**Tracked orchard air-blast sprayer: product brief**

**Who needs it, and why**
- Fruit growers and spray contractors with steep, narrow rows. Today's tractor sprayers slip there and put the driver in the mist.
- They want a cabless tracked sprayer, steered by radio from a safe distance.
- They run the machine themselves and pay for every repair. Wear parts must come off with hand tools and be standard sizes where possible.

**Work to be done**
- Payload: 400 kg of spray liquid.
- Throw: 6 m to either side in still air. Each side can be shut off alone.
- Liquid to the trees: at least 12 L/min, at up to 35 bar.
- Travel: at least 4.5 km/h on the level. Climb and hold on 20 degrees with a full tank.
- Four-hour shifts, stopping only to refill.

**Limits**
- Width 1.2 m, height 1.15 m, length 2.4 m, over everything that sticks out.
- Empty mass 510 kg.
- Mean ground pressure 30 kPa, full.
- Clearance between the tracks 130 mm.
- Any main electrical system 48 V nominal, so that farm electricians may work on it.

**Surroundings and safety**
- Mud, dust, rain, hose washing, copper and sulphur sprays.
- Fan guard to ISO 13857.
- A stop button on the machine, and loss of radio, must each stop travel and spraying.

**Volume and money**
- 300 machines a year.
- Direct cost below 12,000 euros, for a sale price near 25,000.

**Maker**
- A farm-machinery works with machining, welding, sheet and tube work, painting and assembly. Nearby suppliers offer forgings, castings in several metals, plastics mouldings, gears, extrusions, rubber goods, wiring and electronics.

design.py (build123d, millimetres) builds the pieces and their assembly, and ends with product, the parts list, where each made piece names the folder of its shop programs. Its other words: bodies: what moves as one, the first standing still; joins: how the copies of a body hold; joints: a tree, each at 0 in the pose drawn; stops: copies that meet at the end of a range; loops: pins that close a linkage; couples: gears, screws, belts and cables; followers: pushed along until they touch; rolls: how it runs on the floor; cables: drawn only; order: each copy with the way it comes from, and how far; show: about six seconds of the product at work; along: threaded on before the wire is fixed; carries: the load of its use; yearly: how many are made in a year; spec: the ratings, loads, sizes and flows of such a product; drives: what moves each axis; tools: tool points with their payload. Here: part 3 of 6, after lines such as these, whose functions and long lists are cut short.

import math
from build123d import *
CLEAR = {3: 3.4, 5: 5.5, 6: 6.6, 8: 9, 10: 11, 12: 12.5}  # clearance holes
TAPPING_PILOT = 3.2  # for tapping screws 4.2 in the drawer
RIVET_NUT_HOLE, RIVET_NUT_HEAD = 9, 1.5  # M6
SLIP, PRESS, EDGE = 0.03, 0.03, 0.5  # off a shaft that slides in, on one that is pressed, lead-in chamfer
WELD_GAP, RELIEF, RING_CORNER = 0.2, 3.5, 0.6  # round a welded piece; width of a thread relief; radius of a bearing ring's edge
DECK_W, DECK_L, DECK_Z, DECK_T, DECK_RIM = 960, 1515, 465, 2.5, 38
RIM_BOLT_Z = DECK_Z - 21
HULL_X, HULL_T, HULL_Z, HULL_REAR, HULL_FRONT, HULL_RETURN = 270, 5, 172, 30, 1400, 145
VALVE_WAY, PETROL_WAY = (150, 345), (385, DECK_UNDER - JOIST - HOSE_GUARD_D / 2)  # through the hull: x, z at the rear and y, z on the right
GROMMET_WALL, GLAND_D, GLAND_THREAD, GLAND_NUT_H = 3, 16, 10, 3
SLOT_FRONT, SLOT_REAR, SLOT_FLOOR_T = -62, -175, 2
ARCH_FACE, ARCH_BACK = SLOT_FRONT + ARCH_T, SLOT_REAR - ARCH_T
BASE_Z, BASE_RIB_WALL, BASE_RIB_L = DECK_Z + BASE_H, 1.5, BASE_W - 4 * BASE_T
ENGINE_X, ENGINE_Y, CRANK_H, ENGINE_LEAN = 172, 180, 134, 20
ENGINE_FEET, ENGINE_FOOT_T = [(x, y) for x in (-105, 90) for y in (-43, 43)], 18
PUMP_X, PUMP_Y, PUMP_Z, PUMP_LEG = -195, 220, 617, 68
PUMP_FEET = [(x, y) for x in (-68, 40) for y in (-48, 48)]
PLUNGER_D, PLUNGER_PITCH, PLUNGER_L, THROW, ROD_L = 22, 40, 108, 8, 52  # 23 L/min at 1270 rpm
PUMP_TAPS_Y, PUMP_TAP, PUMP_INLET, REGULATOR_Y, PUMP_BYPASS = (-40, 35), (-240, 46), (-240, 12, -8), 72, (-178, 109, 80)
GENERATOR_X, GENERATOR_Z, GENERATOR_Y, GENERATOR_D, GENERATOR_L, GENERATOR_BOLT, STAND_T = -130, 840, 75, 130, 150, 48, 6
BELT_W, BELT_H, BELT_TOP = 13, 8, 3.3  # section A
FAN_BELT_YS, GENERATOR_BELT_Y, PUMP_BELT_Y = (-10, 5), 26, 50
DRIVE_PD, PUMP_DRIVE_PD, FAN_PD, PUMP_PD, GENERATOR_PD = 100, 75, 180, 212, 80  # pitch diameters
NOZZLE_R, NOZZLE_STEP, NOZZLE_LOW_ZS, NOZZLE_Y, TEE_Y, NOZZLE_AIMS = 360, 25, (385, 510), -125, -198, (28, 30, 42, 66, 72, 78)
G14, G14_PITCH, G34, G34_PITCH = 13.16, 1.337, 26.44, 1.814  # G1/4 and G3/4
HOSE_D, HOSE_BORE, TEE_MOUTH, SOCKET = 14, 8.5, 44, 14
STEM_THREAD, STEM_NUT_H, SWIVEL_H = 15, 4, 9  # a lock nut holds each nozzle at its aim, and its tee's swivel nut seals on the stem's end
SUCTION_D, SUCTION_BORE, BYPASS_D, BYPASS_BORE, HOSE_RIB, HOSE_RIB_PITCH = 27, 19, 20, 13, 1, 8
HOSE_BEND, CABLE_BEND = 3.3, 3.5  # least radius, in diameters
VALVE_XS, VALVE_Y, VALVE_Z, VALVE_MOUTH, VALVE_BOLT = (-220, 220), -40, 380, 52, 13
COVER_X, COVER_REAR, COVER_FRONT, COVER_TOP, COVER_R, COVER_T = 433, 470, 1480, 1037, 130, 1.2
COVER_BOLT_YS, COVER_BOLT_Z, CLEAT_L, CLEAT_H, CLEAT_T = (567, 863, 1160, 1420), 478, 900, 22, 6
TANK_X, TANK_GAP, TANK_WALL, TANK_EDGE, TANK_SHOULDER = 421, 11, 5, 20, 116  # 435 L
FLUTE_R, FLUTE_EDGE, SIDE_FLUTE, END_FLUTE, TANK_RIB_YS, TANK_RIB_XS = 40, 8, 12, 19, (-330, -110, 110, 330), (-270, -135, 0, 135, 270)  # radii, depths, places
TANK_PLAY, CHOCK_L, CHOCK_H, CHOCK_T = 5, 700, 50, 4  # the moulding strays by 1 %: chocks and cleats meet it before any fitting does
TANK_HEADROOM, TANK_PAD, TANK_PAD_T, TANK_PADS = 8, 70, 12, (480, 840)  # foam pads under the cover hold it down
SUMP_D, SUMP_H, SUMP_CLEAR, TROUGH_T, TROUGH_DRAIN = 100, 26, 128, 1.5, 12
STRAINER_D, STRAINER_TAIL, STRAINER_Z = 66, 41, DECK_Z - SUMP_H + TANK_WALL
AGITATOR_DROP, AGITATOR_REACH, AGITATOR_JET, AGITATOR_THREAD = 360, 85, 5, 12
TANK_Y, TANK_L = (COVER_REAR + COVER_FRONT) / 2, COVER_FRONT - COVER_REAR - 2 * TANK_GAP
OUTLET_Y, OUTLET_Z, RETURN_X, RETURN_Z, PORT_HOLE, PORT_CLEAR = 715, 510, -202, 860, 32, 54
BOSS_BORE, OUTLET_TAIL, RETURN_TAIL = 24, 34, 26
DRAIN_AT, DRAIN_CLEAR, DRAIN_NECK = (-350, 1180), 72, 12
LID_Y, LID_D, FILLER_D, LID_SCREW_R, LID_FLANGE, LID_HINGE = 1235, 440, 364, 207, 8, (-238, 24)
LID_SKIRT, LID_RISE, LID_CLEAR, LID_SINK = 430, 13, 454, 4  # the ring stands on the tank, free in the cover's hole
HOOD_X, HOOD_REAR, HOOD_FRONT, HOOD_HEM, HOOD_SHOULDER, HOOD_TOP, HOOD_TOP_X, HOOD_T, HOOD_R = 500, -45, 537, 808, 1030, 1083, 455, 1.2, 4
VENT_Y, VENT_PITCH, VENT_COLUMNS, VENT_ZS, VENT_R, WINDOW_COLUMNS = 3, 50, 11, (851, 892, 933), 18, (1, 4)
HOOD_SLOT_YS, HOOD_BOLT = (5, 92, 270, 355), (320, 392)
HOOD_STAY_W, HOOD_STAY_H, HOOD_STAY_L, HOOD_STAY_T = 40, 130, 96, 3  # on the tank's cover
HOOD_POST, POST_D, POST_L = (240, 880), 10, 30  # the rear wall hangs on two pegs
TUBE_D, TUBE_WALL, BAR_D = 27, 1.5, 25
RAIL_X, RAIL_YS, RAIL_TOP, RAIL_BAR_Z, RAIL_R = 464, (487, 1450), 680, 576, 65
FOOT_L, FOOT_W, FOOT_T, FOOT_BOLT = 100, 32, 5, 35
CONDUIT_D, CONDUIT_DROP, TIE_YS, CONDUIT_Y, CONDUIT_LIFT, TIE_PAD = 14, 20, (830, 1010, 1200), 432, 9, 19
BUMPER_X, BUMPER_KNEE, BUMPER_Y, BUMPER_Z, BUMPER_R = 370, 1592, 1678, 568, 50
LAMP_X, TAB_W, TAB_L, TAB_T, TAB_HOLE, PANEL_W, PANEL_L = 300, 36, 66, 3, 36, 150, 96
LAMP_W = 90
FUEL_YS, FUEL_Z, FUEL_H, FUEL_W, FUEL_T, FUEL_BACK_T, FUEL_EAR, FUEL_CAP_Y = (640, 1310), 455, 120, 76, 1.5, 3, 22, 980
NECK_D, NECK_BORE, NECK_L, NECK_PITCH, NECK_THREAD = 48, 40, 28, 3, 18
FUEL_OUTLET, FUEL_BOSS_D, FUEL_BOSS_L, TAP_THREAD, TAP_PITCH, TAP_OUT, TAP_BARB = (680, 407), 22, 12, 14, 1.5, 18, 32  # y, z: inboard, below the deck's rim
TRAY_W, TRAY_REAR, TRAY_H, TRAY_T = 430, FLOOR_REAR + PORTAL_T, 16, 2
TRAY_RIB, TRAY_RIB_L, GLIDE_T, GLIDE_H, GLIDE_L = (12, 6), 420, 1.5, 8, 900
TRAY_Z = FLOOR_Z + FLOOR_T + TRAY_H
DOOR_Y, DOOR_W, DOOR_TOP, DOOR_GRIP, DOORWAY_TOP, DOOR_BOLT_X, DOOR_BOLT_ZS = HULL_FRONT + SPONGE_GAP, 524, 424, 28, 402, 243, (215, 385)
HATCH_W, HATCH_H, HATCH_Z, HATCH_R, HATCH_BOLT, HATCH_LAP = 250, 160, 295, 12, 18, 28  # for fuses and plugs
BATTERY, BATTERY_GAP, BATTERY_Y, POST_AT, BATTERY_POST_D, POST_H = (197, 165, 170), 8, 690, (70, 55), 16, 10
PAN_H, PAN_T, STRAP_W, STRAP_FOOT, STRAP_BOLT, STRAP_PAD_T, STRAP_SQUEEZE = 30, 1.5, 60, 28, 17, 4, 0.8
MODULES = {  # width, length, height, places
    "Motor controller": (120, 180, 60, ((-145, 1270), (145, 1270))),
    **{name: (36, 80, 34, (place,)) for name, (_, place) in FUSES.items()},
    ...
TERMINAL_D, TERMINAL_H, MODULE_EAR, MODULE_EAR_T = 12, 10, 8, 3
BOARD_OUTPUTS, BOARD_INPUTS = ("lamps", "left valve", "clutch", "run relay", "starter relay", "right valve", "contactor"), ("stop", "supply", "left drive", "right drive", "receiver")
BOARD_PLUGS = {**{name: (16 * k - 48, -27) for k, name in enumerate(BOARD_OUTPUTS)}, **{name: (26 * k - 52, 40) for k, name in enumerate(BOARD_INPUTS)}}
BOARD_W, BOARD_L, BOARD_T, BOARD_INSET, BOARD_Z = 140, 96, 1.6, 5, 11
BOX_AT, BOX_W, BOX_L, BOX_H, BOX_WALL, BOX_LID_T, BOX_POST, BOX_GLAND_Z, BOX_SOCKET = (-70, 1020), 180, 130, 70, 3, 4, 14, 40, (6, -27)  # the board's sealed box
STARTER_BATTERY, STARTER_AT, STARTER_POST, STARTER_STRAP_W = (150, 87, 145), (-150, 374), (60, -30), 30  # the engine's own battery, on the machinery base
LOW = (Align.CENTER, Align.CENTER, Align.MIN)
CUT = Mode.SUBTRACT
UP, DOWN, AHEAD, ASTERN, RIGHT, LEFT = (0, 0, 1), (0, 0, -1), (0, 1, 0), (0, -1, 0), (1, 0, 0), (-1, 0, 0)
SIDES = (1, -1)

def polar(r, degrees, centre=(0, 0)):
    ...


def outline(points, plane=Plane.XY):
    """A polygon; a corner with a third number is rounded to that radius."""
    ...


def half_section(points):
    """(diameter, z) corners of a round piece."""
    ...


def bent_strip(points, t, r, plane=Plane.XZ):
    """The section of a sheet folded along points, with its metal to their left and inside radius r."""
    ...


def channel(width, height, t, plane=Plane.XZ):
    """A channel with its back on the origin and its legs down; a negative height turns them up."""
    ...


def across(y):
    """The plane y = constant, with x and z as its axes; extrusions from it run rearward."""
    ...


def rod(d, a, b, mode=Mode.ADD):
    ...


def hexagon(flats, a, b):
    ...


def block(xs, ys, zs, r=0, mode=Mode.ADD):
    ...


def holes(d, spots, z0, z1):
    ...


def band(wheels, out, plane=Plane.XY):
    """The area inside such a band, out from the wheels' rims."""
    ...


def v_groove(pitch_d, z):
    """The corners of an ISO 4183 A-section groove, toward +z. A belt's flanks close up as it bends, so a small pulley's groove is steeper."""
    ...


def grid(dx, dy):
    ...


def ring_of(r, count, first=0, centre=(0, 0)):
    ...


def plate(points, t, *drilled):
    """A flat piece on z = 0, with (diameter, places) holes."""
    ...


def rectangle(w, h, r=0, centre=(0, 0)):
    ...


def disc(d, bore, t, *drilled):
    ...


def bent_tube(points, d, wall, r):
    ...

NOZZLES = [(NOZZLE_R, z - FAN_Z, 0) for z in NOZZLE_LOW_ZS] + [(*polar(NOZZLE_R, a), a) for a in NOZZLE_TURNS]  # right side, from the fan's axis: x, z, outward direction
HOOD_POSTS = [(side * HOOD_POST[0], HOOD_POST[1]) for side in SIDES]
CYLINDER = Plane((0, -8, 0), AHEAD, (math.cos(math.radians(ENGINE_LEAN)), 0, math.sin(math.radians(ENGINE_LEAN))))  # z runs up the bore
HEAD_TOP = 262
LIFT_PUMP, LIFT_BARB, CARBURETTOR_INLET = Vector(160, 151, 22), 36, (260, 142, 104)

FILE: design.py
def make_engine_carburettor():
    with BuildPart() as carburettor:
        block((212, 268), (70, 130), (82, 126), 6)
        rod(46, (247, 100, 84), (247, 100, 48))
        rod(14, (247, 100, 48), (247, 100, 38))
        rod(16, (247, 100, 126), (247, 100, 146))
        rod(34, (220, 61, 100), (220, 72, 100))
        rod(6, (CARBURETTOR_INLET[0], 120, CARBURETTOR_INLET[2]), CARBURETTOR_INLET)
    return carburettor.part


def make_engine_lift_pump():
    """Worked by the crankcase's pulses"""
    with BuildPart() as pump:
        rod(48, LIFT_PUMP - Vector(0, 11, 0), LIFT_PUMP + Vector(0, 11, 0))
        for way in (DOWN, RIGHT):
            rod(6, LIFT_PUMP, LIFT_PUMP + Vector(way) * LIFT_BARB)
    return pump.part


def make_engine_drain_plug():
    z = ENGINE_FOOT_T / 2 - CRANK_H
    with BuildPart() as plug:
        rod(16, (106, 0, z), (108, 0, z))
        hexagon(12, (108, 0, z), (114, 0, z))
    return plug.part


def make_engine_plug_cap():
    with BuildPart() as cap:
        rod(20, CYLINDER.from_local_coords((20, 58, HEAD_TOP - 10)), CYLINDER.from_local_coords((20, 84, HEAD_TOP - 10)))
        rod(14, CYLINDER.from_local_coords((20, 74, HEAD_TOP - 10)), CYLINDER.from_local_coords((58, 74, HEAD_TOP - 10)))
    return cap.part


def make_engine_dipstick():
    with BuildPart() as dipstick:
        way = Vector(34, 0, 22).normalized()
        rod(24, Vector(104, -66, -58), Vector(104, -66, -58) + way * 6)
        rod(12, Vector(104, -66, -58) + way * 6, Vector(104, -66, -58) + way * 22)
    return dipstick.part


def make_generator_stator():
    """z is the product's y, from the mounting face."""
    with BuildPart() as generator:
        revolve(half_section([(17.1, 0), (GENERATOR_D - 16, 0), (GENERATOR_D, 8), (GENERATOR_D, 45), (GENERATOR_D - 8, 45), (GENERATOR_D - 8, 100), (GENERATOR_D, 100), (GENERATOR_D, GENERATOR_L, 14), (0, GENERATOR_L),
                              (0, 120), (72, 120), (72, 22), (17.1, 22)]), Axis.Z)
        holes(8, [(0, side * (GENERATOR_BOLT - 6)) for side in SIDES], 0, 18)
    return generator.part


def make_generator_rotor():
    z, rim = GENERATOR_BELT_Y - GENERATOR_Y, GENERATOR_PD + 2 * BELT_TOP
    with BuildPart() as rotor:
        revolve(half_section([(0, z - 16), (22, z - 16), (22, z - 10), (rim, z - 10), *v_groove(GENERATOR_PD, z), (rim, z + 10), (26, z + 10), (26, z + 24), (17, z + 24), (17, 22.2), (71, 22.2), (71, 119.8), (0, 119.8)]), Axis.Z)
    return rotor.part


PLUNGER_YS = (-PLUNGER_PITCH, 0, PLUNGER_PITCH)
CRANK_PINS = ring_of(THROW, 3, 30)  # x, z
HEAD_FACE, VALVE_X, LEVER_X, GALLERY_Z, GAUGE_Y, GAUGE_Z = -85, -178, -209, 46, -62, 96


def make_pump_crankcase():
    """The pump's origin is the middle of its crank; the head is at -x."""
    with BuildPart() as case:
        extrude(outline([(HEAD_FACE, -30), (-40, -44, 20), (58, -44, 30), (58, 62, 24), (-70, 62, 8), (HEAD_FACE, 34)], across(68)), amount=136)
        block((-62, 40), (-56, 56), (60, 68), 3)
        rod(24, (-10, 0, 66), (-10, 0, 80))  # oil filler
        for side in SIDES:
            rod(72, (0, side * 60, 0), (0, side * 80, 0))
        rod(40, (0, -80, 0), (0, -128, 0))
        block((HEAD_FACE, -72), (-82, 82), (-26, 26), 4)
        for x, y in PUMP_FEET:
            rod(22, (x, y, -20), (x, y, -PUMP_LEG))
        holes(8, PUMP_FEET, -PUMP_LEG, 18 - PUMP_LEG)
        block((-44, 44), (-58, 58), (-34, 48), 3, CUT)
        rod(20.1, (0, -128, 0), (0, 74, 0), CUT)
        for y in PLUNGER_YS:
            rod(PLUNGER_D + 0.1, (-40, y, 0), (HEAD_FACE, y, 0), CUT)
    return case.part


def make_pump_crank():
    y, rim = PUMP_BELT_Y - PUMP_Y, PUMP_PD + 2 * BELT_TOP
    with BuildPart() as crank:
        section = [(0, y - 12), (44, y - 12), (44, y - 3), (rim - 32, y - 3), (rim - 32, y - 10), (rim, y - 10), *v_groove(PUMP_PD, y), (rim, y + 10), (rim - 32, y + 10), (rim - 32, y + 3), (44, y + 3), (44, y + 36), (20, y + 36), (20, -57.8), (0, -57.8)]
        revolve(outline([(d / 2, v) for d, v in section]), Axis.Y)
        for x, z in ring_of(58, 5):
            rod(50, (x, y - 4, z), (x, y + 4, z), CUT)
        for v, (x, z) in zip(PLUNGER_YS, CRANK_PINS):
            rod(22, (x, v - 8, z), (x, v + 8, z))
            for side in SIDES:
                rod(42, (0, v + side * 7.2, 0), (0, v + side * (17.8 if side * v > 0 else PLUNGER_PITCH / 2), 0))
        rod(20, (0, 57, 0), (0, 72, 0))
    return crank.part


def make_pump_rod():
    """From the crank pin at the origin to the plunger's pin at -x."""
    with BuildPart() as link:
        extrude(band([(0, 0, 16), (-ROD_L, 0, 6.5)], 0, Plane.XZ), amount=7, both=True)
        block((-ROD_L - 10, -17), (-10, 10), (-20, 20), mode=CUT)
        extrude(band([(-14, 0, 5), (-ROD_L, 0, 6.5)], 0, Plane.XZ), amount=4, both=True)
        rod(22.06, (0, -8, 0), (0, 8, 0), CUT)
        rod(8.06, (-ROD_L, -8, 0), (-ROD_L, 8, 0), CUT)
    return link.part


def make_pump_plunger():
    with BuildPart() as plunger:
        rod(PLUNGER_D, (8, 0, 0), (-PLUNGER_L, 0, 0))
        block((-9, 9), (-4.2, 4.2), (-12, 12), mode=CUT)
        rod(8, (0, -8, 0), (0, 8, 0))
    return plunger.part


def make_pump_head():
    inlet, bypass, (tap_x, tap_z) = Vector(PUMP_INLET), Vector(PUMP_BYPASS), PUMP_TAP
    with BuildPart() as head:
        block((HEAD_FACE - 14, HEAD_FACE), (-82, 82), (-26, 26), 4)
        for y, z in grid(142, 30):
            hexagon(13, (HEAD_FACE - 14, y, z), (HEAD_FACE - 21, y, z))
        for y in PLUNGER_YS:
            rod(46, (HEAD_FACE - 10, y, 0), (-150, y, 0))
            rod(41, (-150, y, 0), (-192, y, 0))
            rod(34, (VALVE_X, y, 5), (VALVE_X, y, GALLERY_Z))
            rod(14, (-122, y, 18), (-122, y, 40))  # grease cup
            for x in (-128, -142):  # rims of the packing nut
                rod(50, (x, y, 0), (x - 4, y, 0))
        extrude(outline([(-190, -24, 4), (-190, 20, 4), (-226, 14, 8), (-226, -24, 8)], across(64)), amount=128)  # suction manifold
        for y in (-52, 52):  # its screws
            hexagon(13, (-226, y, -5), (-232, y, -5))
        hexagon(14, (-208, -64, -6), (-208, -70, -6))  # frost plug
        rod(32, (VALVE_X, -82, GALLERY_Z), (VALVE_X, 72, GALLERY_Z))  # delivery manifold
        rod(26, (VALVE_X, 0, GALLERY_Z), (VALVE_X, 0, 76))
        rod(18, (VALVE_X, GAUGE_Y, GALLERY_Z), (VALVE_X, GAUGE_Y, GAUGE_Z - 28))
        rod(30, (VALVE_X, REGULATOR_Y, GALLERY_Z - 8), (VALVE_X, REGULATOR_Y, 112))  # regulator
        rod(16, (VALVE_X, REGULATOR_Y, 112), (VALVE_X, REGULATOR_Y, 178))
        rod(BYPASS_D + 5, (VALVE_X, REGULATOR_Y, bypass.Z), bypass)
        hexagon(36, (-226, inlet.Y, inlet.Z), inlet)
        for y in PUMP_TAPS_Y:  # ball valves
            rod(HOSE_D + 4, (VALVE_X, y, tap_z), (tap_x, y, tap_z))
            block((-218, -200), (y - 10, y + 10), (tap_z - 10, tap_z + 10), 2)
            rod(6, (LEVER_X, y, tap_z + 8), (LEVER_X, y, tap_z + 17))
            rod(HOSE_D, (tap_x, y, tap_z), (tap_x + SOCKET, y, tap_z), CUT)
            rod(HOSE_BORE, (tap_x, y, tap_z), (VALVE_X, y, tap_z), CUT)
        rod(G34, inlet, inlet + Vector(16, 0, 0), CUT)
        rod(16, inlet, (-210, inlet.Y, inlet.Z), CUT)
        rod(17, (-210, -56, inlet.Z), (-210, 56, inlet.Z), CUT)
        rod(BYPASS_D, bypass, bypass - Vector(0, SOCKET, 0), CUT)
        rod(11, bypass, (VALVE_X, REGULATOR_Y, bypass.Z), CUT)
        rod(12, (VALVE_X, REGULATOR_Y, GALLERY_Z - 2), (VALVE_X, REGULATOR_Y, bypass.Z + 8), CUT)
        rod(16, (VALVE_X, -66, GALLERY_Z), (VALVE_X, 80, GALLERY_Z), CUT)
        rod(10, (VALVE_X, 0, GALLERY_Z), (VALVE_X, 0, 76), CUT)
        rod(18, (VALVE_X, 0, 63), (VALVE_X, 0, 76), CUT)
        rod(10, (VALVE_X, GAUGE_Y, GALLERY_Z), (VALVE_X, GAUGE_Y, GAUGE_Z - 28), CUT)
        for y in PLUNGER_YS:
            rod(PLUNGER_D + 1, (HEAD_FACE, y, 0), (-187, y, 0), CUT)
            rod(PLUNGER_D + 12, (-104, y, 0), (-122, y, 0), CUT)
            rod(14, (-185, y, -2), (-208, y, -2), CUT)
            rod(14, (VALVE_X, y, 0), (VALVE_X, y, GALLERY_Z), CUT)
    return head.part


def make_pump_cap():
    with BuildPart() as cap:
        revolve(half_section([(0, 12), (32, 12), (32, 0), (44, 0), (44, 17), (40, 20), (0, 20)]), Axis.Z)
        hexagon(19, (0, 0, 20), (0, 0, 25))
    return cap.part


def make_ferrule(socket):
    """Round a hose socket, from its mouth, with the marks of the crimp."""
    with BuildPart() as ferrule:
        marks = [p for z in (4, 9, 14) for p in ((socket + 3, z - 1), (socket + 1.4, z), (socket + 3, z + 1))]
        revolve(half_section([(socket, 0), (socket + 3, 0), *marks, (socket + 3, 18), (socket, 18)]), Axis.Z)
    return ferrule.part


def make_pump_packing():
    """Drawn unsqueezed, larger than its bore"""
    return disc(PLUNGER_D + 14, PLUNGER_D, 18)


def make_pump_check_valve():
    with BuildPart() as valve:
        revolve(half_section([(8, 0), (14, 0), (14, 3), (11, 3), (11, 9), (0, 9), (0, 3), (8, 3)]), Axis.Z)
    return valve.part


def make_pump_air_chamber():
    with BuildPart() as chamber:
        revolve(half_section([(10, -10), (18, -10), (18, 0), (30, 0), (72, 16, 6), (72, 122, 22), (0, 122), (0, 120), (68, 120, 20), (68, 18, 5), (10, 4)]), Axis.Z)
    return chamber.part


def make_pump_gauge():
    with BuildPart() as gauge:
        revolve(half_section([(0, -12), (50, -12), (50, 8), (54, 8), (54, 14), (46, 14), (46, 10), (0, 10)]), Axis.Z)
        rod(10, (0, 20, 0), (0, 36, 0))
    return gauge.part


def make_pump_dial():
    with BuildPart() as dial:
        Cylinder(23, 1, align=LOW)
        with Locations((0, 0, 1)):
            Box(3, 30, 1, align=LOW, rotation=(0, 0, 40))
    return dial.part


def make_pump_knob():
    with BuildPart() as knob:
        Cylinder(22, 18, align=LOW)
        holes(10, ring_of(24, 6), 0, 18)
        holes(16, [(0, 0)], 0, 10)
    return knob.part


def make_pump_lever():
    with BuildPart() as lever:
        rod(10, (0, 0, 0), (0, 0, 6))
        block((-40, 7), (-6, 6), (5, 10), 2)
        holes(6, [(0, 0)], 0, 7)
    return lever.part


# ---------------------------------------------------------------- Nozzles, valves and hoses

STEM_L, TEE_SEAT, TEE_REACH = NOZZLE_Y - SLOT_REAR, SLOT_REAR - STEM_THREAD - TEE_Y, ARCH_BACK - STEM_NUT_H - 1 - TEE_Y


def make_nozzle_stem():
    """z runs forward from the rear plate's inner face."""
    with BuildPart() as stem:
        rod(G14, (0, 0, -STEM_THREAD), (0, 0, 0))
        hexagon(19, (0, 0, 0), (0, 0, 7))
        revolve(half_section([(0, 7), (13, 7), (13, STEM_L - 11.1), (9, STEM_L - 11.1), (9, STEM_L + 11.1), (15, STEM_L + 11.1), (15, STEM_L + 15), (0, STEM_L + 15)]), Axis.Z)
        rod(5, (0, 0, -STEM_THREAD), (0, 0, STEM_L + 3), CUT)
        rod(4, (0, 0, STEM_L), (6, 0, STEM_L), CUT)
    return stem.part


def make_nozzle_head():
    """It swivels about z; the working tip is at +x, the spare one leans back."""
    with BuildPart() as head:
        Cylinder(11, 22)
        rod(21, (9, -13, 0), (9, 13, 0))
        for lean, length in ((16, 52), (-48, 38)):
            way = Vector(polar(1, lean)[0], 0, polar(1, lean)[1])
            start = Vector(9, 0, 0)
            rod(14, start, start + way * (length - 14))
            rod(20, start + way * (length - 16), start + way * (length - 3))
            rod(15, start + way * (length - 3), start + way * length)
        rod(9.1, (0, 0, -12), (0, 0, 12), CUT)
        rod(2, (3, 0, -1.7), (9 + polar(53, 16)[0], 0, polar(53, 16)[1]), CUT)
    return head.part


def make_nozzle_nut():
    return lock_nut(G14, 19, STEM_NUT_H)


def make_nozzle_tee():
    """Its run lies along y, with a crimped ferrule at each end; the branch points up z. Its captive swivel nut is drawn as one with it"""
    with BuildPart() as tee:
        side = [(6, 16), (9, 16), (9, 23), (7, 23), (7, 26), (8.5, 26), (8.5, 31), (7.8, 32), (8.5, 33), (8.5, 37), (7.8, 38), (8.5, 39), (8.5, TEE_MOUTH), (HOSE_D / 2, TEE_MOUTH), (HOSE_D / 2, TEE_MOUTH - SOCKET), (3.5, TEE_MOUTH - SOCKET)]
        revolve(outline([(r, -y) for r, y in side[::-1]] + side), Axis.Y)
        rod(9, (0, 0, 4), (0, 0, TEE_SEAT))
        hexagon(17, (0, 0, TEE_REACH - SWIVEL_H + EDGE), (0, 0, TEE_REACH))
        rod(G14, (0, 0, TEE_SEAT), (0, 0, TEE_REACH), CUT)
        rod(5, (0, 0, 0), (0, 0, TEE_REACH), CUT)
    return tee.part


def make_end_tee():
    """Its -y end is blind: the top link is dry, and each side sprays by itself."""
    with BuildPart() as tee:
        add(make_nozzle_tee())
        rod(8, (0, -10, 0), (0, SOCKET - TEE_MOUTH, 0))
    return tee.part


def make_spray_valve():
    with BuildPart() as valve:
        block((-22, 22), (ARCH_FACE - VALVE_Y, 14), (-15, 15), 2)
        rod(HOSE_D + 4, (-VALVE_MOUTH, 0, 0), (VALVE_MOUTH, 0, 0))
        rod(30, (0, 0, -15), (0, 0, -55))  # coil
        rod(HOSE_BORE, (-VALVE_MOUTH, 0, 0), (VALVE_MOUTH, 0, 0), CUT)
        for side in SIDES:
            rod(HOSE_D, (side * VALVE_MOUTH, 0, 0), (side * (VALVE_MOUTH - SOCKET), 0, 0), CUT)
            rod(5, (side * VALVE_BOLT, ARCH_FACE - VALVE_Y, 0), (side * VALVE_BOLT, ARCH_FACE - VALVE_Y + 10, 0), CUT)
    return valve.part


def rounded(corners, radius, keep=False):
    """The (place, direction) at both ends of a line and of each arc in it; a corner with a fourth number has that radius. keep: points on a straight stay in."""
    points = [Vector(*tuple(corner)[:3]) for corner in corners]
    ways = [(b - a).normalized() for a, b in zip(points, points[1:])]
    stations = [(points[0], ways[0])]
    for corner, point, before, after in zip(corners[1:], points[1:], ways, ways[1:]):
        reach = (*corner, radius)[3] * math.tan(math.radians(before.get_angle(after)) / 2)
        stations += [(point - before * reach, before), (point + after * reach, after)] if reach > 0.1 else [(point, before)] * keep
    return [*stations, (points[-1], ways[-1])]


def hose_path(d, corners):
    """From the floor of one socket to that of another, whose mouths are the first and the last corner."""
    (start, way_out), *middle, (end, way_in) = rounded(corners, HOSE_BEND * d)
    stations = [(start - way_out * SOCKET, way_out), *middle, (end + way_in * SOCKET, way_in)]
    return Wire([Edge.make_tangent_arc(a, way, b) if k % 2 else Edge.make_line(a, b) for k, ((a, way), (b, _)) in enumerate(zip(stations, stations[1:]))])


def hose(d, bore, corners):
    path = hose_path(d, corners)
    with BuildPart() as piece:
        with BuildSketch(Plane(path @ 0, z_dir=path % 0)):
            Circle(d / 2)
            Circle(bore / 2, mode=CUT)
        sweep(path=path)
    return piece.part


def link(lower, upper):
    """The hose between two tees of the right side, about the fan's axis."""
    along = lambda tee, reach: Vector(tee[0], 0, tee[1]) + Vector(polar(reach, tee[2] + 90)[0], 0, polar(reach, tee[2] + 90)[1])
    return hose(HOSE_D, HOSE_BORE, [along(lower, TEE_MOUTH), along(lower, TEE_MOUTH + 10), along(upper, -TEE_MOUTH - 10), along(upper, -TEE_MOUTH)])


def make_side_hose():
    return link(*NOZZLES[0:2])


def make_knee_hose():
    return link(*NOZZLES[1:3])


def make_arch_hose():
    return link(*NOZZLES[2:4])


PUMP_AT = Vector(PUMP_X, PUMP_Y, PUMP_Z)
TAPS = [PUMP_AT + Vector(PUMP_TAP[0], y, PUMP_TAP[1]) for y in PUMP_TAPS_Y]
LOW_TEE_Z = NOZZLE_LOW_ZS[0] - TEE_MOUTH
ELBOW_OUT, ELBOW_MOUTH, BOSS_NECK = 32, 30, 4
OUTLET = Plane((-TANK_X, OUTLET_Y, OUTLET_Z), (0, -1, 0.3), LEFT)
RETURN = Plane((RETURN_X, COVER_REAR + TANK_GAP, RETURN_Z), LEFT, ASTERN)
INTAKE = Plane(PUMP_AT + Vector(PUMP_INLET), (0, 0.4, -1), LEFT)
FEED_RUN, FEED_TIE = (Vector(-497, 138, 602), Vector(-424, -27, 452)), 0.07  # the two feed hoses run side by side here, and are tied at this share of the way
FEED_BESIDE = (FEED_RUN[1] - FEED_RUN[0]).cross(Vector(0, -0.5, 1)).normalized() * -HOSE_D


def from_elbow(port, reach, neck=BOSS_NECK):
    """The mouth of the elbow in a port, and a corner that far beyond it."""
    return [port.from_local_coords((ELBOW_MOUTH + x, 0, neck + ELBOW_OUT)) for x in (0, reach)]


SUCTION_X = -RAIL_X - (TUBE_D + SUCTION_D) / 2 - HOSE_RIB
SUCTION_RUN = (Vector(SUCTION_X, 525, 521), Vector(SUCTION_X, 345, 474))  # past the rail's leg
SUCTION_WAY = [*from_elbow(OUTLET, 70), (*SUCTION_RUN[0], 120), SUCTION_RUN[1], *from_elbow(INTAKE, 62, 0)[::-1]]


def make_left_feed_hose():
    return hose(HOSE_D, HOSE_BORE, [TAPS[1], TAPS[1] - Vector(60, 0, 0), FEED_RUN[0], (*FEED_RUN[1], 90), (-362, VALVE_Y, VALVE_Z, 80), (VALVE_XS[0] - VALVE_MOUTH, VALVE_Y, VALVE_Z)])


def make_right_feed_hose():
    return hose(HOSE_D, HOSE_BORE, [TAPS[0], TAPS[0] - Vector(48, 0, 0), FEED_RUN[0] + FEED_BESIDE, (*(FEED_RUN[1] + FEED_BESIDE), 78), (-365, -14, 410), (-150, -14, 410, 400), (60, VALVE_Y, VALVE_Z, 400),
                                    (VALVE_XS[1] - VALVE_MOUTH, VALVE_Y, VALVE_Z)])


def make_left_riser_hose():
    return hose(HOSE_D, HOSE_BORE, [(VALVE_XS[0] + VALVE_MOUTH, VALVE_Y, VALVE_Z), (-112, VALVE_Y, VALVE_Z, 55), (-112, VALVE_Y, 254, 55), (-NOZZLE_R, TEE_Y, 274, 60), (-NOZZLE_R, TEE_Y, LOW_TEE_Z)])


def make_right_riser_hose():
    return hose(HOSE_D, HOSE_BORE, [(VALVE_XS[1] + VALVE_MOUTH, VALVE_Y, VALVE_Z), (345, VALVE_Y, VALVE_Z), (356, VALVE_Y, 276, 60), (NOZZLE_R, TEE_Y, 276, 60), (NOZZLE_R, TEE_Y, LOW_TEE_Z)])


def make_suction_hose():
    """Its stiffening spiral is drawn as rings"""
    path = hose_path(SUCTION_D, SUCTION_WAY)
    with BuildPart() as piece:
        add(hose(SUCTION_D, SUCTION_BORE, SUCTION_WAY))
        rib = disc(SUCTION_D + 2 * HOSE_RIB, SUCTION_D - 2 * HOSE_RIB, HOSE_RIB_PITCH / 2)
        add([Plane(path @ (s / path.length), z_dir=path % (s / path.length)) * rib for s in range(SOCKET + 4, round(path.length) - SOCKET - HOSE_RIB_PITCH, HOSE_RIB_PITCH)])
    return piece.part


def make_bypass_hose():
    port = PUMP_AT + Vector(PUMP_BYPASS)
    return hose(BYPASS_D, BYPASS_BORE, [port, port + Vector(0, 66, 0), *from_elbow(RETURN, 60)[::-1]])


def make_pick_up_hose():
    """Long enough for its strainer to be lifted out of the filler"""
    z = STRAINER_Z + STRAINER_TAIL
    return hose(SUCTION_D, SUCTION_BORE, [(OUTLET_TAIL - TANK_X, OUTLET_Y, OUTLET_Z), (-320, OUTLET_Y, OUTLET_Z), (-200, OUTLET_Y, z), (140, OUTLET_Y, z), (140, TANK_Y, z), (ELBOW_MOUTH, TANK_Y, z)])


def hose_elbow(d, bore):
    """Its G3/4 thread points to -z, its socket to +x."""
    with BuildPart() as elbow:
        rod(G34, (0, 0, -14), (0, 0, 0))
        hexagon(30, (0, 0, 0), (0, 0, 6))
        rod(d + 1, (0, 0, 6), (0, 0, ELBOW_OUT))
        rod(d + 5, (-d / 2 - 3, 0, ELBOW_OUT), (ELBOW_MOUTH, 0, ELBOW_OUT))
        rod(bore - 1, (0, 0, -14), (0, 0, ELBOW_OUT), CUT)
        rod(bore, (-bore / 2, 0, ELBOW_OUT), (ELBOW_MOUTH, 0, ELBOW_OUT), CUT)
        rod(d, (ELBOW_MOUTH - SOCKET, 0, ELBOW_OUT), (ELBOW_MOUTH, 0, ELBOW_OUT), CUT)
    return elbow.part


def make_suction_elbow():
    return hose_elbow(SUCTION_D, SUCTION_BORE)


def make_stop_cock():
    """An angle valve; its spindle lies opposite the socket."""
    with BuildPart() as cock:
        add(make_suction_elbow())
        rod(10, (-SUCTION_D / 2, 0, ELBOW_OUT), (-28, 0, ELBOW_OUT))
    return cock.part


def make_cock_handle():
    with BuildPart() as handle:
        rod(18, (-18, 0, ELBOW_OUT), (-32, 0, ELBOW_OUT))
        block((-36, -22), (-3, 3), (ELBOW_OUT - 18, ELBOW_OUT + 18), 2)
        rod(10, (-18, 0, ELBOW_OUT), (-28, 0, ELBOW_OUT), CUT)
    return handle.part


def make_bypass_elbow():
    return hose_elbow(BYPASS_D, BYPASS_BORE)


def tank_boss(length, neck=BOSS_NECK):
    """A spin-weld fitting; its flange lies on z = 0."""
    with BuildPart() as boss:
        revolve(half_section([(G34, neck), (44, neck), (44, 0), (PORT_HOLE, 0), (PORT_HOLE, -length), (BOSS_BORE, -length), (BOSS_BORE, neck - 16), (G34, neck - 16)]), Axis.Z)
    return boss.part


def make_return_boss():
    return tank_boss(RETURN_TAIL)


def make_drain_boss():
    return tank_boss(TANK_WALL, DRAIN_NECK)


def make_drain_plug():
    with BuildPart() as plug:
        revolve(half_section([(0, -14), (G34, -14), (G34, 0), (38, 0), (38, 4), (0, 4)]), Axis.Z)
        hexagon(24, (0, 0, 4), (0, 0, 14))
    return plug.part


def make_outlet_boss():
    with BuildPart() as boss:
        add(tank_boss(OUTLET_TAIL))
        holes(SUCTION_D, [(0, 0)], -OUTLET_TAIL, SOCKET - OUTLET_TAIL)
    return boss.part


def make_foot_strainer():
    """It stands in the sump; the mesh over its windows is not drawn"""
    with BuildPart() as strainer:
        revolve(half_section([(0, 0), (STRAINER_D, 0, 3), (STRAINER_D, 22, 4), (SUCTION_D + 1, 24), (SUCTION_D + 1, STRAINER_TAIL), (0, STRAINER_TAIL)]), Axis.Z)
        rod(SUCTION_D + 5, (-SUCTION_D / 2 - 3, 0, STRAINER_TAIL), (ELBOW_MOUTH, 0, STRAINER_TAIL))
        holes(STRAINER_D - 6, [(0, 0)], 3, 19)
        holes(SUCTION_BORE - 1, [(0, 0)], 3, STRAINER_TAIL)
        with Locations((0, 0, 10)), PolarLocations(STRAINER_D / 2, 8):
            Box(12, 19, 13, mode=CUT)
        rod(SUCTION_BORE, (-SUCTION_BORE / 2, 0, STRAINER_TAIL), (ELBOW_MOUTH, 0, STRAINER_TAIL), CUT)
        rod(SUCTION_D, (ELBOW_MOUTH - SOCKET, 0, STRAINER_TAIL), (ELBOW_MOUTH, 0, STRAINER_TAIL), CUT)
    return strainer.part


def make_agitator():
    """From the return boss at the origin down to a jet that sweeps the floor toward +y, and draws four times its own flow through the venturi"""
    jet, z = AGITATOR_REACH, -AGITATOR_DROP
    with BuildPart() as agitator:
        add(bent_tube([(0, -AGITATOR_THREAD, 0), (0, 45, 0), (0, 45, z), (0, jet, z)], BOSS_BORE, 4, 30))
        with BuildSketch(Plane.XY.offset(z)):
            Polygon((8, jet), (18, jet), (18, jet + 40), (15, jet + 45), (19, jet + 90), (16, jet + 90), (8, jet + 42), (14, jet + 30), (14, jet + 8), (10, jet + 8), (5, jet + 22), (AGITATOR_JET / 2, jet + 22), align=None)
        revolve(axis=Axis((0, 0, z), AHEAD))
        rod(18, (-20, jet + 20, z), (-11, jet + 20, z), CUT)
        rod(18, (20, jet + 20, z), (11, jet + 20, z), CUT)
        with BuildSketch(across(11)):  # swivel nut
            RegularPolygon(15, 6, major_radius=False)
            Circle(BOSS_BORE / 2 - 1, mode=CUT)
        extrude(amount=11)
        rod(1.5, (0, 45, -45), (0, 60, -45), CUT)  # breaks the siphon
    return agitator.part


# ---------------------------------------------------------------- Tank, cover, lid and hood

COVER_H = COVER_TOP - DECK_Z
COVER_INSIDE = COVER_H - COVER_T
TANK_H = COVER_INSIDE - TANK_HEADROOM
LID_SCREWS, LID_Z = ring_of(LID_SCREW_R, 6), DECK_Z + TANK_H + RIVET_NUT_HEAD + LID_RISE


def tank_body(inset):
    """Its origin is the middle of its bottom, over the sump; flutes stiffen the walls and the top."""
    half, top = TANK_X - inset, TANK_H - inset
    shoulder = TANK_SHOULDER - inset
    with BuildPart() as body:
        extrude(outline([(-half, inset, TANK_EDGE + 2 - inset), (half, inset, TANK_EDGE + 2 - inset), (half, top, shoulder), (-half, top, shoulder)], Plane.XZ), amount=TANK_L / 2 - inset, both=True)
        fillet(body.edges().group_by(Axis.Y)[0] + body.edges().group_by(Axis.Y)[-1], TANK_EDGE - inset)
        flutes = [(side * (TANK_X + FLUTE_R - SIDE_FLUTE), y) for side in SIDES for y in TANK_RIB_YS] + [(x, way * (TANK_L / 2 + FLUTE_R - END_FLUTE)) for way in SIDES for x in TANK_RIB_XS]
        holes(2 * (FLUTE_R + inset), flutes, 0, TANK_H)
        fillet(body.edges(Select.NEW), FLUTE_EDGE - 0.8 * inset)  # the wall thickens in these edges
        with Locations(*[Location((0, y, TANK_H + FLUTE_R - SIDE_FLUTE), (0, 90, 0)) for y in TANK_RIB_YS[:2]]):
            add(capsule(FLUTE_R + inset, 500), mode=CUT)
        fillet(body.edges(Select.NEW), FLUTE_EDGE - inset)
        wall = SUMP_D - 2 * inset
        revolve(half_section([(0, inset - SUMP_H), (wall - 4, inset - SUMP_H, 10 - inset), (wall, inset, 3 + inset), (SUMP_CLEAR, inset), (SUMP_CLEAR, inset + 1), (0, inset + 1)]), Axis.Z)
    return body.part


def capsule(r, length):
    with BuildPart() as piece:
        revolve(outline([(0, -length / 2 - r), (r, -length / 2 - r, r - 0.5), (r, length / 2 + r, r - 0.5), (0, length / 2 + r)], Plane.XZ), Axis.Z)
    return piece.part

def make_tank():
    with BuildPart() as tank:
        add(tank_body(0))
        add(tank_body(TANK_WALL), mode=CUT)
        holes(FILLER_D, [(0, LID_Y - TANK_Y)], TANK_H - 20, TANK_H)
        holes(RIVET_NUT_HOLE, [(x, y + LID_Y - TANK_Y) for x, y in LID_SCREWS], TANK_H - 20, TANK_H)
        holes(PORT_HOLE, [(DRAIN_AT[0], DRAIN_AT[1] - TANK_Y)], 0, TANK_WALL)
        rod(PORT_HOLE, (-TANK_X, OUTLET_Y - TANK_Y, OUTLET_Z - DECK_Z), (10 - TANK_X, OUTLET_Y - TANK_Y, OUTLET_Z - DECK_Z), CUT)
        rod(PORT_HOLE, (RETURN_X, -TANK_L / 2, RETURN_Z - DECK_Z), (RETURN_X, 10 - TANK_L / 2, RETURN_Z - DECK_Z), CUT)
    return tank.part


def make_tank_pad():
    return plate(rectangle(TANK_PAD, TANK_PAD), TANK_PAD_T)


def make_tank_chock():
    return plate([(-CHOCK_L / 2, 0), (CHOCK_L / 2, 0), (CHOCK_L / 2, CHOCK_H, 12), (-CHOCK_L / 2, CHOCK_H, 12)], CHOCK_T)


def make_tank_cover():
    """Its origin is on the deck, under the middle of its rear edge."""
    with BuildPart() as cover:
        extrude(bent_strip([(COVER_X, 0), (COVER_X, COVER_H), (-COVER_X, COVER_H), (-COVER_X, 0)], COVER_T, COVER_R - COVER_T), amount=COVER_REAR - COVER_FRONT)
        holes(LID_CLEAR, [(0, LID_Y - COVER_REAR)], COVER_H - 5, COVER_H)
        for y in COVER_BOLT_YS:
            rod(CLEAR[6], (-COVER_X, y - COVER_REAR, COVER_BOLT_Z - DECK_Z), (COVER_X, y - COVER_REAR, COVER_BOLT_Z - DECK_Z), CUT)
        rod(PORT_CLEAR, (-COVER_X, OUTLET_Y - COVER_REAR, OUTLET_Z - DECK_Z), (0, OUTLET_Y - COVER_REAR, OUTLET_Z - DECK_Z), CUT)
    return cover.part


def cover_end(*drilled):
    half, r = COVER_X - COVER_T, COVER_R - COVER_T
    return plate([(-half, 0), (half, 0), (half, COVER_INSIDE, r), (-half, COVER_INSIDE, r)], COVER_T, *drilled)


def make_cover_front():
    return cover_end()


def make_cover_rear():
    return cover_end((PORT_CLEAR, [(RETURN_X, RETURN_Z - DECK_Z)]))


CLEAT_Y = (COVER_BOLT_YS[0] + COVER_BOLT_YS[-1]) / 2


def make_cover_cleat():
    return plate([(-CLEAT_L / 2, 0), (CLEAT_L / 2, 0), (CLEAT_L / 2, CLEAT_H, 5), (-CLEAT_L / 2, CLEAT_H, 5)], CLEAT_T, (6, [(y - CLEAT_Y, COVER_BOLT_Z - DECK_Z) for y in COVER_BOLT_YS]))


def make_drop_handle():
    """It lies on z = 0, with y up."""
    with BuildPart() as handle:
        extrude(outline([(-52, -26, 6), (52, -26, 6), (52, 4, 6), (36, 24, 16), (-36, 24, 16), (-52, 4, 6)]), amount=1.5)
        rod(11, (-50, -8, 6), (50, -8, 6))
        add(bent_tube([(-44, -8, 6), (-44, -70, 6), (44, -70, 6), (44, -8, 6)], 6, 0, 34))
        for x in (-26, 0, 26):
            rod(7, (x, 12, 1), (x, 12, 3))
    return handle.part


def make_lid_ring():
    y, z = LID_HINGE
    with BuildPart() as ring:
        revolve(half_section([(FILLER_D - 1, -LID_RISE - 12), (FILLER_D - 1, -LID_RISE), (LID_SKIRT, -LID_RISE), (LID_SKIRT, 0), (LID_D, 0),
                              (LID_D, LID_FLANGE), (398, LID_FLANGE), (398, 16), (372, 16), (372, 6), (346, 6), (346, -LID_RISE - 12)]), Axis.Z)
        extrude(outline([(y - 12, 0), (-200, 0), (-200, 10), (y + 14, z + 12, 8), (y - 12, z + 12, 10)], Plane.YZ), amount=30, both=True)
        rod(8, (-58, y, z), (58, y, z))
        holes(CLEAR[6], LID_SCREWS, -LID_RISE, LID_FLANGE)
        holes(13, LID_SCREWS, LID_FLANGE - LID_SINK, LID_FLANGE)
    return ring.part


def make_lid_gasket():
    """The rivet nuts' heads stop it at a quarter's squeeze."""
    return disc(LID_SKIRT + 4, FILLER_D, 2, (14, LID_SCREWS))


def make_rivet_nut():
    """As set, with its collar behind the tank's wall."""
    body, wall = RIVET_NUT_HOLE, -TANK_WALL
    with BuildPart() as nut:
        revolve(half_section([(0, -19), (body, -19), (body, wall - 1.5), (12, wall - 1.5), (12, wall), (body, wall), (body, 0), (13, 0), (13, RIVET_NUT_HEAD), (7.2, RIVET_NUT_HEAD), (7.2, -7), (6, -7), (6, -17.5), (0, -17.5)]), Axis.Z)
    return nut.part


def make_lid():
    with BuildPart() as lid:
        revolve(half_section([(0, 34), (150, 33, 200), (330, 26, 60), (400, 20), (400, 16), (364, 16), (330, 22, 60), (150, 29, 200), (0, 30)]), Axis.Z)
        for side in SIDES:  # grips
            extrude(outline([(-80, 26), (80, 26), (52, 46, 30), (-52, 46, 30)], Plane.YZ.offset(side * 135)), amount=9, both=True)
    return lid.part


def make_lid_arm():
    y, z = LID_HINGE
    with BuildPart() as arm:
        extrude(outline([(y - 14, z - 13, 10), (y + 20, z - 13, 6), (-205, 24), (-150, 35), (40, 35), (40, 47, 8), (-130, 47, 60), (y - 14, z + 16, 12)], Plane.YZ), amount=58, both=True)
        block((-30.3, 30.3), (y - 20, -180), (0, 60), mode=CUT)
        rod(8.2, (-60, y, z), (60, y, z), CUT)
        rod(60, (0, 0, 34), (0, 0, 36))
    return arm.part


def make_filler_basket():
    with BuildPart() as basket:
        revolve(half_section([(0, -230), (290, -230, 16), (340, 6), (368, 6), (368, 9), (336, 9), (286, -228, 14), (0, -228)]), Axis.Z)
        holes(44, [(0, 0), *ring_of(55, 6), *ring_of(105, 12)], -230, -228)  # windows for the mesh
    return basket.part


HOOD_H, HOOD_L = HOOD_TOP - HOOD_HEM, HOOD_FRONT - HOOD_REAR
HOOD_FOLDS = [(HOOD_X, 0), (HOOD_X, HOOD_SHOULDER - HOOD_HEM), (HOOD_TOP_X, HOOD_H), (-HOOD_TOP_X, HOOD_H), (-HOOD_X, HOOD_SHOULDER - HOOD_HEM), (-HOOD_X, 0)]


def make_hood():
    """Its origin is the middle of the rear wall's lower edge."""
    with BuildPart() as hood:
        extrude(bent_strip(HOOD_FOLDS, HOOD_T, HOOD_R), amount=-HOOD_L)
        with BuildSketch(Plane.YZ.offset(HOOD_X)):
            columns = [VENT_Y - HOOD_REAR + VENT_PITCH * k for k in range(VENT_COLUMNS)]
            with Locations(*[(y, z - HOOD_HEM) for y in columns for z in VENT_ZS]):
                RegularPolygon(VENT_R, 6)
            first, last = (columns[k] for k in WINDOW_COLUMNS)
            with Locations(((first + last) / 2, VENT_ZS[1] - HOOD_HEM)):  # the silencer's window
                Rectangle(last - first + VENT_R, VENT_ZS[2] - VENT_ZS[0] + VENT_R * math.sqrt(3))
        extrude(amount=-HOOD_T, mode=CUT)
        with BuildSketch(Plane.XY.offset(HOOD_H)):
            with Locations(*[(x, y - HOOD_REAR) for y in HOOD_SLOT_YS for x in (-45, -10, 25)]):
                SlotOverall(44, 18, rotation=90)
            with Locations((10, 428 - HOOD_REAR)):
                Rectangle(50, 44)
            with Locations(*[(side * HOOD_BOLT[0], HOOD_BOLT[1] - HOOD_REAR) for side in SIDES]):
                SlotOverall(14, CLEAR[8] - 1, rotation=90)  # long, for the weldments' scatter
        extrude(amount=-HOOD_T, mode=CUT)
    return hood.part


def hood_end():
    with BuildSketch() as sketch:
        add(outline([(x, z, HOOD_R + HOOD_T) if z else (x, z - HOOD_T) for x, z in HOOD_FOLDS]))
        offset(amount=-HOOD_T, kind=Kind.INTERSECTION)
    return sketch.sketch


def make_hood_rear():
    with BuildPart() as wall:
        extrude(hood_end(), amount=HOOD_T)
        holes(POST_D + 2 * GROMMET_WALL, [(x, z - HOOD_HEM) for x, z in HOOD_POSTS], 0, HOOD_T)
    return wall.part


def make_hood_front():
    half, top = COVER_X + 3, COVER_TOP - HOOD_HEM + 3
    with BuildPart() as wall:
        extrude(hood_end(), amount=HOOD_T)
        extrude(outline([(-half, -10), (half, -10), (half, top, COVER_R + 3), (-half, top, COVER_R + 3)]), amount=HOOD_T, mode=CUT)
    return wall.part


HOOD_PEG = [(POST_D - 4, POST_L), (POST_D, POST_L - 5), (POST_D, 0)]


def make_hood_peg():
    with BuildPart() as peg:
        revolve(half_section([(0, 0), (0, POST_L), *HOOD_PEG]), Axis.Z)
    return peg.part


def make_hood_bush():
    """Glued into the rear wall from behind; z runs rearward from the wall's front face."""
    hole = POST_D + 2 * GROMMET_WALL
    neck, flange, back_face = hole - 0.2, hole + 8, HOOD_T + GROMMET_WALL
    with BuildPart() as bush:
        revolve(half_section([(POST_D, -GROMMET_WALL), (neck, -GROMMET_WALL), (neck, HOOD_T), (flange, HOOD_T), (flange, back_face), (POST_D, back_face)]), Axis.Z)
    return bush.part


def make_hood_stay():
    """Its origin is its upper corner, under the hood's top."""
    with BuildPart() as stay:
        extrude(bent_strip([(0, -HOOD_STAY_H), (0, 0), (-HOOD_STAY_L, 0)], HOOD_STAY_T, HOOD_STAY_T, Plane.YZ), amount=HOOD_STAY_W / 2, both=True)
        holes(CLEAR[6], [(0, HOOD_BOLT[1] - COVER_REAR)], -HOOD_STAY_T, 0)
    return stay.part


# ---------------------------------------------------------------- Rails, bumper and petrol tank

RAIL_L, RAIL_H = RAIL_YS[1] - RAIL_YS[0], RAIL_TOP - DECK_Z - FOOT_T
RAIL_PATH = [(0, 0, 0), (0, 0, RAIL_H), (0, RAIL_L, RAIL_H), (0, RAIL_L, 0)]
BUMPER_START = Vector(0, DECK_L + FOOT_T, RIM_BOLT_Z)
BUMPER_LEG = [(DECK_L + FOOT_T, RIM_BOLT_Z), (BUMPER_KNEE, RIM_BOLT_Z), (BUMPER_Y, BUMPER_Z)]
BUMPER_PATH = [tuple(Vector(side * BUMPER_X, y, z) - BUMPER_START) for side in SIDES for y, z in BUMPER_LEG[::side]]
CONDUIT_Z = RAIL_BAR_Z - CONDUIT_DROP
CONDUIT_WAY = [Vector(p) for p in ((-RAIL_X, 800, CONDUIT_Z), (-453, 765, 476), (-453, 660, 476), (-442, 560, 503), (-442, CONDUIT_Y, BASE_Z + CONDUIT_LIFT), (-35, CONDUIT_Y, BASE_Z + CONDUIT_LIFT))]
CONDUIT_TIES, SUCTION_TIES = ((0, 0.5), (3, 0.3), (4, 0.3)), (0.37, 0.49)  # stretch and share of it; shares of the hose
CONDUIT_TIED = {k: CONDUIT_WAY[k] + (CONDUIT_WAY[k + 1] - CONDUIT_WAY[k]) * share for k, share in CONDUIT_TIES}
COPE = 7  # a coped bar ends this far from the tube's axis


def make_rail():
    return bent_tube(RAIL_PATH, TUBE_D, TUBE_WALL, RAIL_R)


def make_bumper():
    return bent_tube(BUMPER_PATH, TUBE_D, TUBE_WALL, BUMPER_R)


def notches(span, open_side=False):
    """Where the hole saw cuts; a second cut opens each notch toward +y, so that the bar drops in from the other side."""
    return [(end + way * x, y) for end, way in ((0, 1), (span, -1)) for x, y in ((0, 0), (2, 7))[:1 + open_side]]


def coped_bar(span, open_side=False):
    """Along x, between two tubes that run along z."""
    with BuildPart() as bar:
        rod(BAR_D, (COPE, 0, 0), (span - COPE, 0, 0))
        rod(BAR_D - 2 * TUBE_WALL, (0, 0, 0), (span, 0, 0), CUT)
        holes(TUBE_D + WELD_GAP, notches(span, open_side), -BAR_D, BAR_D)
    return bar.part


def make_rail_bar():
    return coped_bar(RAIL_L)


def make_bumper_bar():
    return coped_bar(2 * BUMPER_X, open_side=True)


def make_tube_foot():
    with BuildPart() as foot:
        with BuildSketch():
            SlotOverall(FOOT_L, FOOT_W)
        extrude(amount=FOOT_T)
        holes(CLEAR[8], [(side * FOOT_BOLT, 0) for side in SIDES], 0, FOOT_T)
        holes(5, [(0, 0)], 0, FOOT_T)  # vent
    return foot.part


def cable_tie(first, second, apart, head=8):
    """Round two things of these diameters, the second toward -y."""
    bundle = [(0, 0, first / 2), (0, -apart, second / 2)]
    with BuildPart() as tie:
        extrude(band(bundle, 1.3), amount=2.4, both=True)
        block((first / 2, first / 2 + 0.75 * head), (-head / 2, head / 2), (-head / 2, head / 2), 1)
        extrude(band(bundle, 0), amount=5, both=True, mode=CUT)
    return tie.part


def make_cable_tie():
    return cable_tie(BAR_D, CONDUIT_D, CONDUIT_DROP)


def make_hose_tie():
    return cable_tie(HOSE_D, HOSE_D, HOSE_D)


def make_suction_tie():
    return cable_tie(SUCTION_D + 2 * HOSE_RIB, SUCTION_D + 2 * HOSE_RIB, EDGE)


def make_conduit_tie():
    return cable_tie(CONDUIT_D, CONDUIT_D, EDGE, head=6)


def make_mounted_tie():
    """Its pad sticks to the machinery base"""
    with BuildPart() as tie:
        add(make_conduit_tie())
        block((-CONDUIT_LIFT, -CONDUIT_D / 2), (-TIE_PAD / 2, TIE_PAD / 2), (-TIE_PAD / 2, TIE_PAD / 2))
    return tie.part


def make_lamp_tab():
    return plate(rectangle(TAB_W, TAB_L, 6, (0, TAB_L / 2 - 14)), TAB_T, (CLEAR[8], [(0, TAB_HOLE)]))


STOP_AT, STOP_BOLTS, AERIAL_AT = (-25, -42), [(-25 + side * 20, -42) for side in SIDES], (50, -50)  # on the panel


def make_stop_panel():
    return plate(rectangle(PANEL_W, PANEL_L, 8, (0, 14 - PANEL_L / 2)), TAB_T, (CLEAR[5], STOP_BOLTS), (CLEAR[8], [AERIAL_AT]))


def make_work_lamp():
    with BuildPart() as lamp:
        block((-LAMP_W / 2, LAMP_W / 2), (-18, 22), (12, 78), 8)
        for x in range(-30, 31, 10):  # cooling ribs
            block((x - 1.5, x + 1.5), (-26, -14), (22, 68))
        block((-16, 16), (-12, 12), (0, 16), 2)
        rod(8, (0, 0, -16), (0, 0, 0))
    return lamp.part


def make_lamp_lens():
    with BuildPart() as lens:
        extrude(outline(rectangle(LAMP_W - 18, 48, 6, (0, 45)), across(22)), amount=-3)
    return lens.part


def make_stop_station():
    with BuildPart() as station:
        block((-34, 34), (-34, 34), (0, 54), 5)
        holes(5, [(side * 20, 0) for side in SIDES], 0, 10)
    return station.part


def make_stop_button():
    with BuildPart() as button:
        revolve(half_section([(0, 0), (28, 0), (28, 14), (40, 16), (40, 30, 8), (0, 30)]), Axis.Z)
    return button.part


def make_aerial():
    with BuildPart() as aerial:
        revolve(half_section([(0, -16), (8, -16), (8, 0), (18, 0), (18, 14), (9, 24), (7, 130), (0, 130)]), Axis.Z)
    return aerial.part


FUEL_L = FUEL_YS[1] - FUEL_YS[0]
PETROL_START = Vector(DECK_W / 2 - FUEL_BOSS_L - TAP_OUT, FUEL_OUTLET[0] - TAP_BARB, PETROL_WAY[1])
PETROL_RUN = (PETROL_START - Vector(0, 28, 0), Vector(HULL_X + 50, *PETROL_WAY))


def make_fuel_shell():
    """Its origin is on the back plate, in the middle; x points outward."""
    with BuildPart() as shell:
        extrude(bent_strip([(0, -FUEL_H / 2), (FUEL_W, -FUEL_H / 2), (FUEL_W, FUEL_H / 2), (0, FUEL_H / 2)], FUEL_T, 2 * FUEL_T), amount=FUEL_L / 2, both=True)
        holes(NECK_BORE, [(FUEL_W / 2, FUEL_CAP_Y - sum(FUEL_YS) / 2)], 0, FUEL_H)
    return shell.part


def make_fuel_back():
    z, ear = RIM_BOLT_Z - FUEL_Z, FUEL_L / 2 + FUEL_EAR
    half = [(FUEL_L / 2, -FUEL_H / 2), (FUEL_L / 2, z - 16), (ear + 16, z - 16, 8), (ear + 16, z + 16, 8), (FUEL_L / 2, z + 16), (FUEL_L / 2, FUEL_H / 2)]
    return plate(half + [(-x, *rest) for x, *rest in half[::-1]], FUEL_BACK_T, (CLEAR[10], [(side * ear, z) for side in SIDES]),
                 (TAP_THREAD + 1, [(FUEL_OUTLET[0] - sum(FUEL_YS) / 2, FUEL_OUTLET[1] - FUEL_Z)]))


def make_fuel_end():
    w, h = FUEL_W - FUEL_T, FUEL_H / 2 - FUEL_T
    return plate([(0, -h), (w, -h, 2 * FUEL_T), (w, h, 2 * FUEL_T), (0, h)], FUEL_T)


def make_fuel_neck():
    with BuildPart() as neck:
        revolve(half_section([(NECK_BORE, 0), (NECK_D, 0), (NECK_D, NECK_L - 2), (NECK_D - 4, NECK_L), (NECK_BORE, NECK_L)]), Axis.Z)
    return neck.part


def make_fuel_boss():
    return disc(FUEL_BOSS_D, TAP_THREAD, FUEL_BOSS_L)


def make_fuel_tap():
    """Its thread and gauze point to -z, its barb to +x."""
    rise = PETROL_WAY[1] - FUEL_OUTLET[1]
    with BuildPart() as tap:
        revolve(half_section([(0, -55), (9, -55), (9, -10), (TAP_THREAD, -10), (TAP_THREAD, 0), (0, 0)]), Axis.Z)
        hexagon(19, (0, 0, 0), (0, 0, 8))
        block((-11, 11), (-10, rise + 5), (7, TAP_OUT + 10), 2)
        rod(5.5, (0, rise, TAP_OUT), (TAP_BARB, rise, TAP_OUT))
        for x in (TAP_BARB - 4, TAP_BARB - 10):
            rod(6.8, (x, rise, TAP_OUT), (x + 2, rise, TAP_OUT))
        block((10, 20), (-3, 3), (TAP_OUT - 6, TAP_OUT + 24), 1)  # its lever, open
    return tap.part


def make_fuel_cap():
    with BuildPart() as cap:
        revolve(half_section([(NECK_D, -14), (68, -14), (68, 6), (60, 12), (0, 12), (0, 0), (NECK_D, 0)]), Axis.Z)
        holes(12, ring_of(37, 8), -8, 12)
    return cap.part


# ---------------------------------------------------------------- Electrics

def pan_size(battery):
    return [size + 4 * PAN_T + 1 for size in battery[:2]]


def module_screws(*names):
    return [(x, y + side * (MODULES[name][1] / 2 + MODULE_EAR)) for name in names for x, y in MODULES[name][3] for side in SIDES]


BATTERY_PLACES = [(x, BATTERY_Y + y) for x, y in grid(BATTERY[0] + BATTERY_GAP, BATTERY[1] + BATTERY_GAP)]
PACK_L, STARTER_L = pan_size(BATTERY)[1] + BATTERY[1] + BATTERY_GAP + 2, pan_size(STARTER_BATTERY)[0] + 2  # inside their straps
BATTERY_TOP, STARTER_TOP = TRAY_Z + PAN_T + BATTERY[2], BASE_Z + PAN_T + STARTER_BATTERY[2]
STRAP_BOLTS = [(0, BATTERY_Y + side * (PACK_L / 2 + STRAP_BOLT)) for side in SIDES]
STARTER_BOLTS = [(STARTER_AT[0] + side * (STARTER_L / 2 + STRAP_BOLT), STARTER_AT[1]) for side in SIDES]
DRAWER_MODULES = [name for name in MODULES if name != "Relay box"]
BOARD_HOLES = grid(BOARD_W - 2 * BOARD_INSET, BOARD_L - 2 * BOARD_INSET)
BOX_POSTS, BOX_EARS = grid(BOX_W - BOX_POST, BOX_L - BOX_POST), [(side * (BOX_W / 2 + MODULE_EAR), 0) for side in SIDES]
BOX_WAYS = {**{name: (Vector(BOARD_PLUGS[name][0], BOX_L / 2, BOX_GLAND_Z), Vector(AHEAD)) for name in BOARD_INPUTS}, "contactor": (Vector(BOX_W / 2, BOARD_PLUGS["contactor"][1], BOX_GLAND_Z), Vector(RIGHT))}
HATCH_BOLTS = [(k * (HATCH_W / 2 + HATCH_BOLT), HATCH_Z + side * (HATCH_H / 2 + HATCH_BOLT)) for k in (-1, 0, 1) for side in SIDES]


def make_drawer():
    with BuildPart() as drawer:
        extrude(channel(TRAY_W, TRAY_H - GLIDE_T, TRAY_T, across(DOOR_Y)), amount=DOOR_Y - TRAY_REAR)
        holes(CLEAR[6], STRAP_BOLTS, -TRAY_T, 0)
        holes(TAPPING_PILOT, module_screws(*DRAWER_MODULES) + [(BOX_AT[0] + x, BOX_AT[1] + y) for x, y in BOX_EARS], -TRAY_T, 0)
    return drawer.part


def make_drawer_rib():
    return plate(rectangle(*TRAY_RIB[::-1]), TRAY_RIB_L)


def make_glide_strip():
    with BuildPart() as strip:
        Box(TRAY_T + 2 * GLIDE_T, GLIDE_L, GLIDE_H, align=LOW)
        with Locations((0, 0, GLIDE_T)):
            Box(TRAY_T, GLIDE_L, GLIDE_H, align=LOW, mode=CUT)
    return strip.part


def hatch_opening(out=0):
    return rectangle(HATCH_W + 2 * out, HATCH_H + 2 * out, HATCH_R, (0, HATCH_Z))
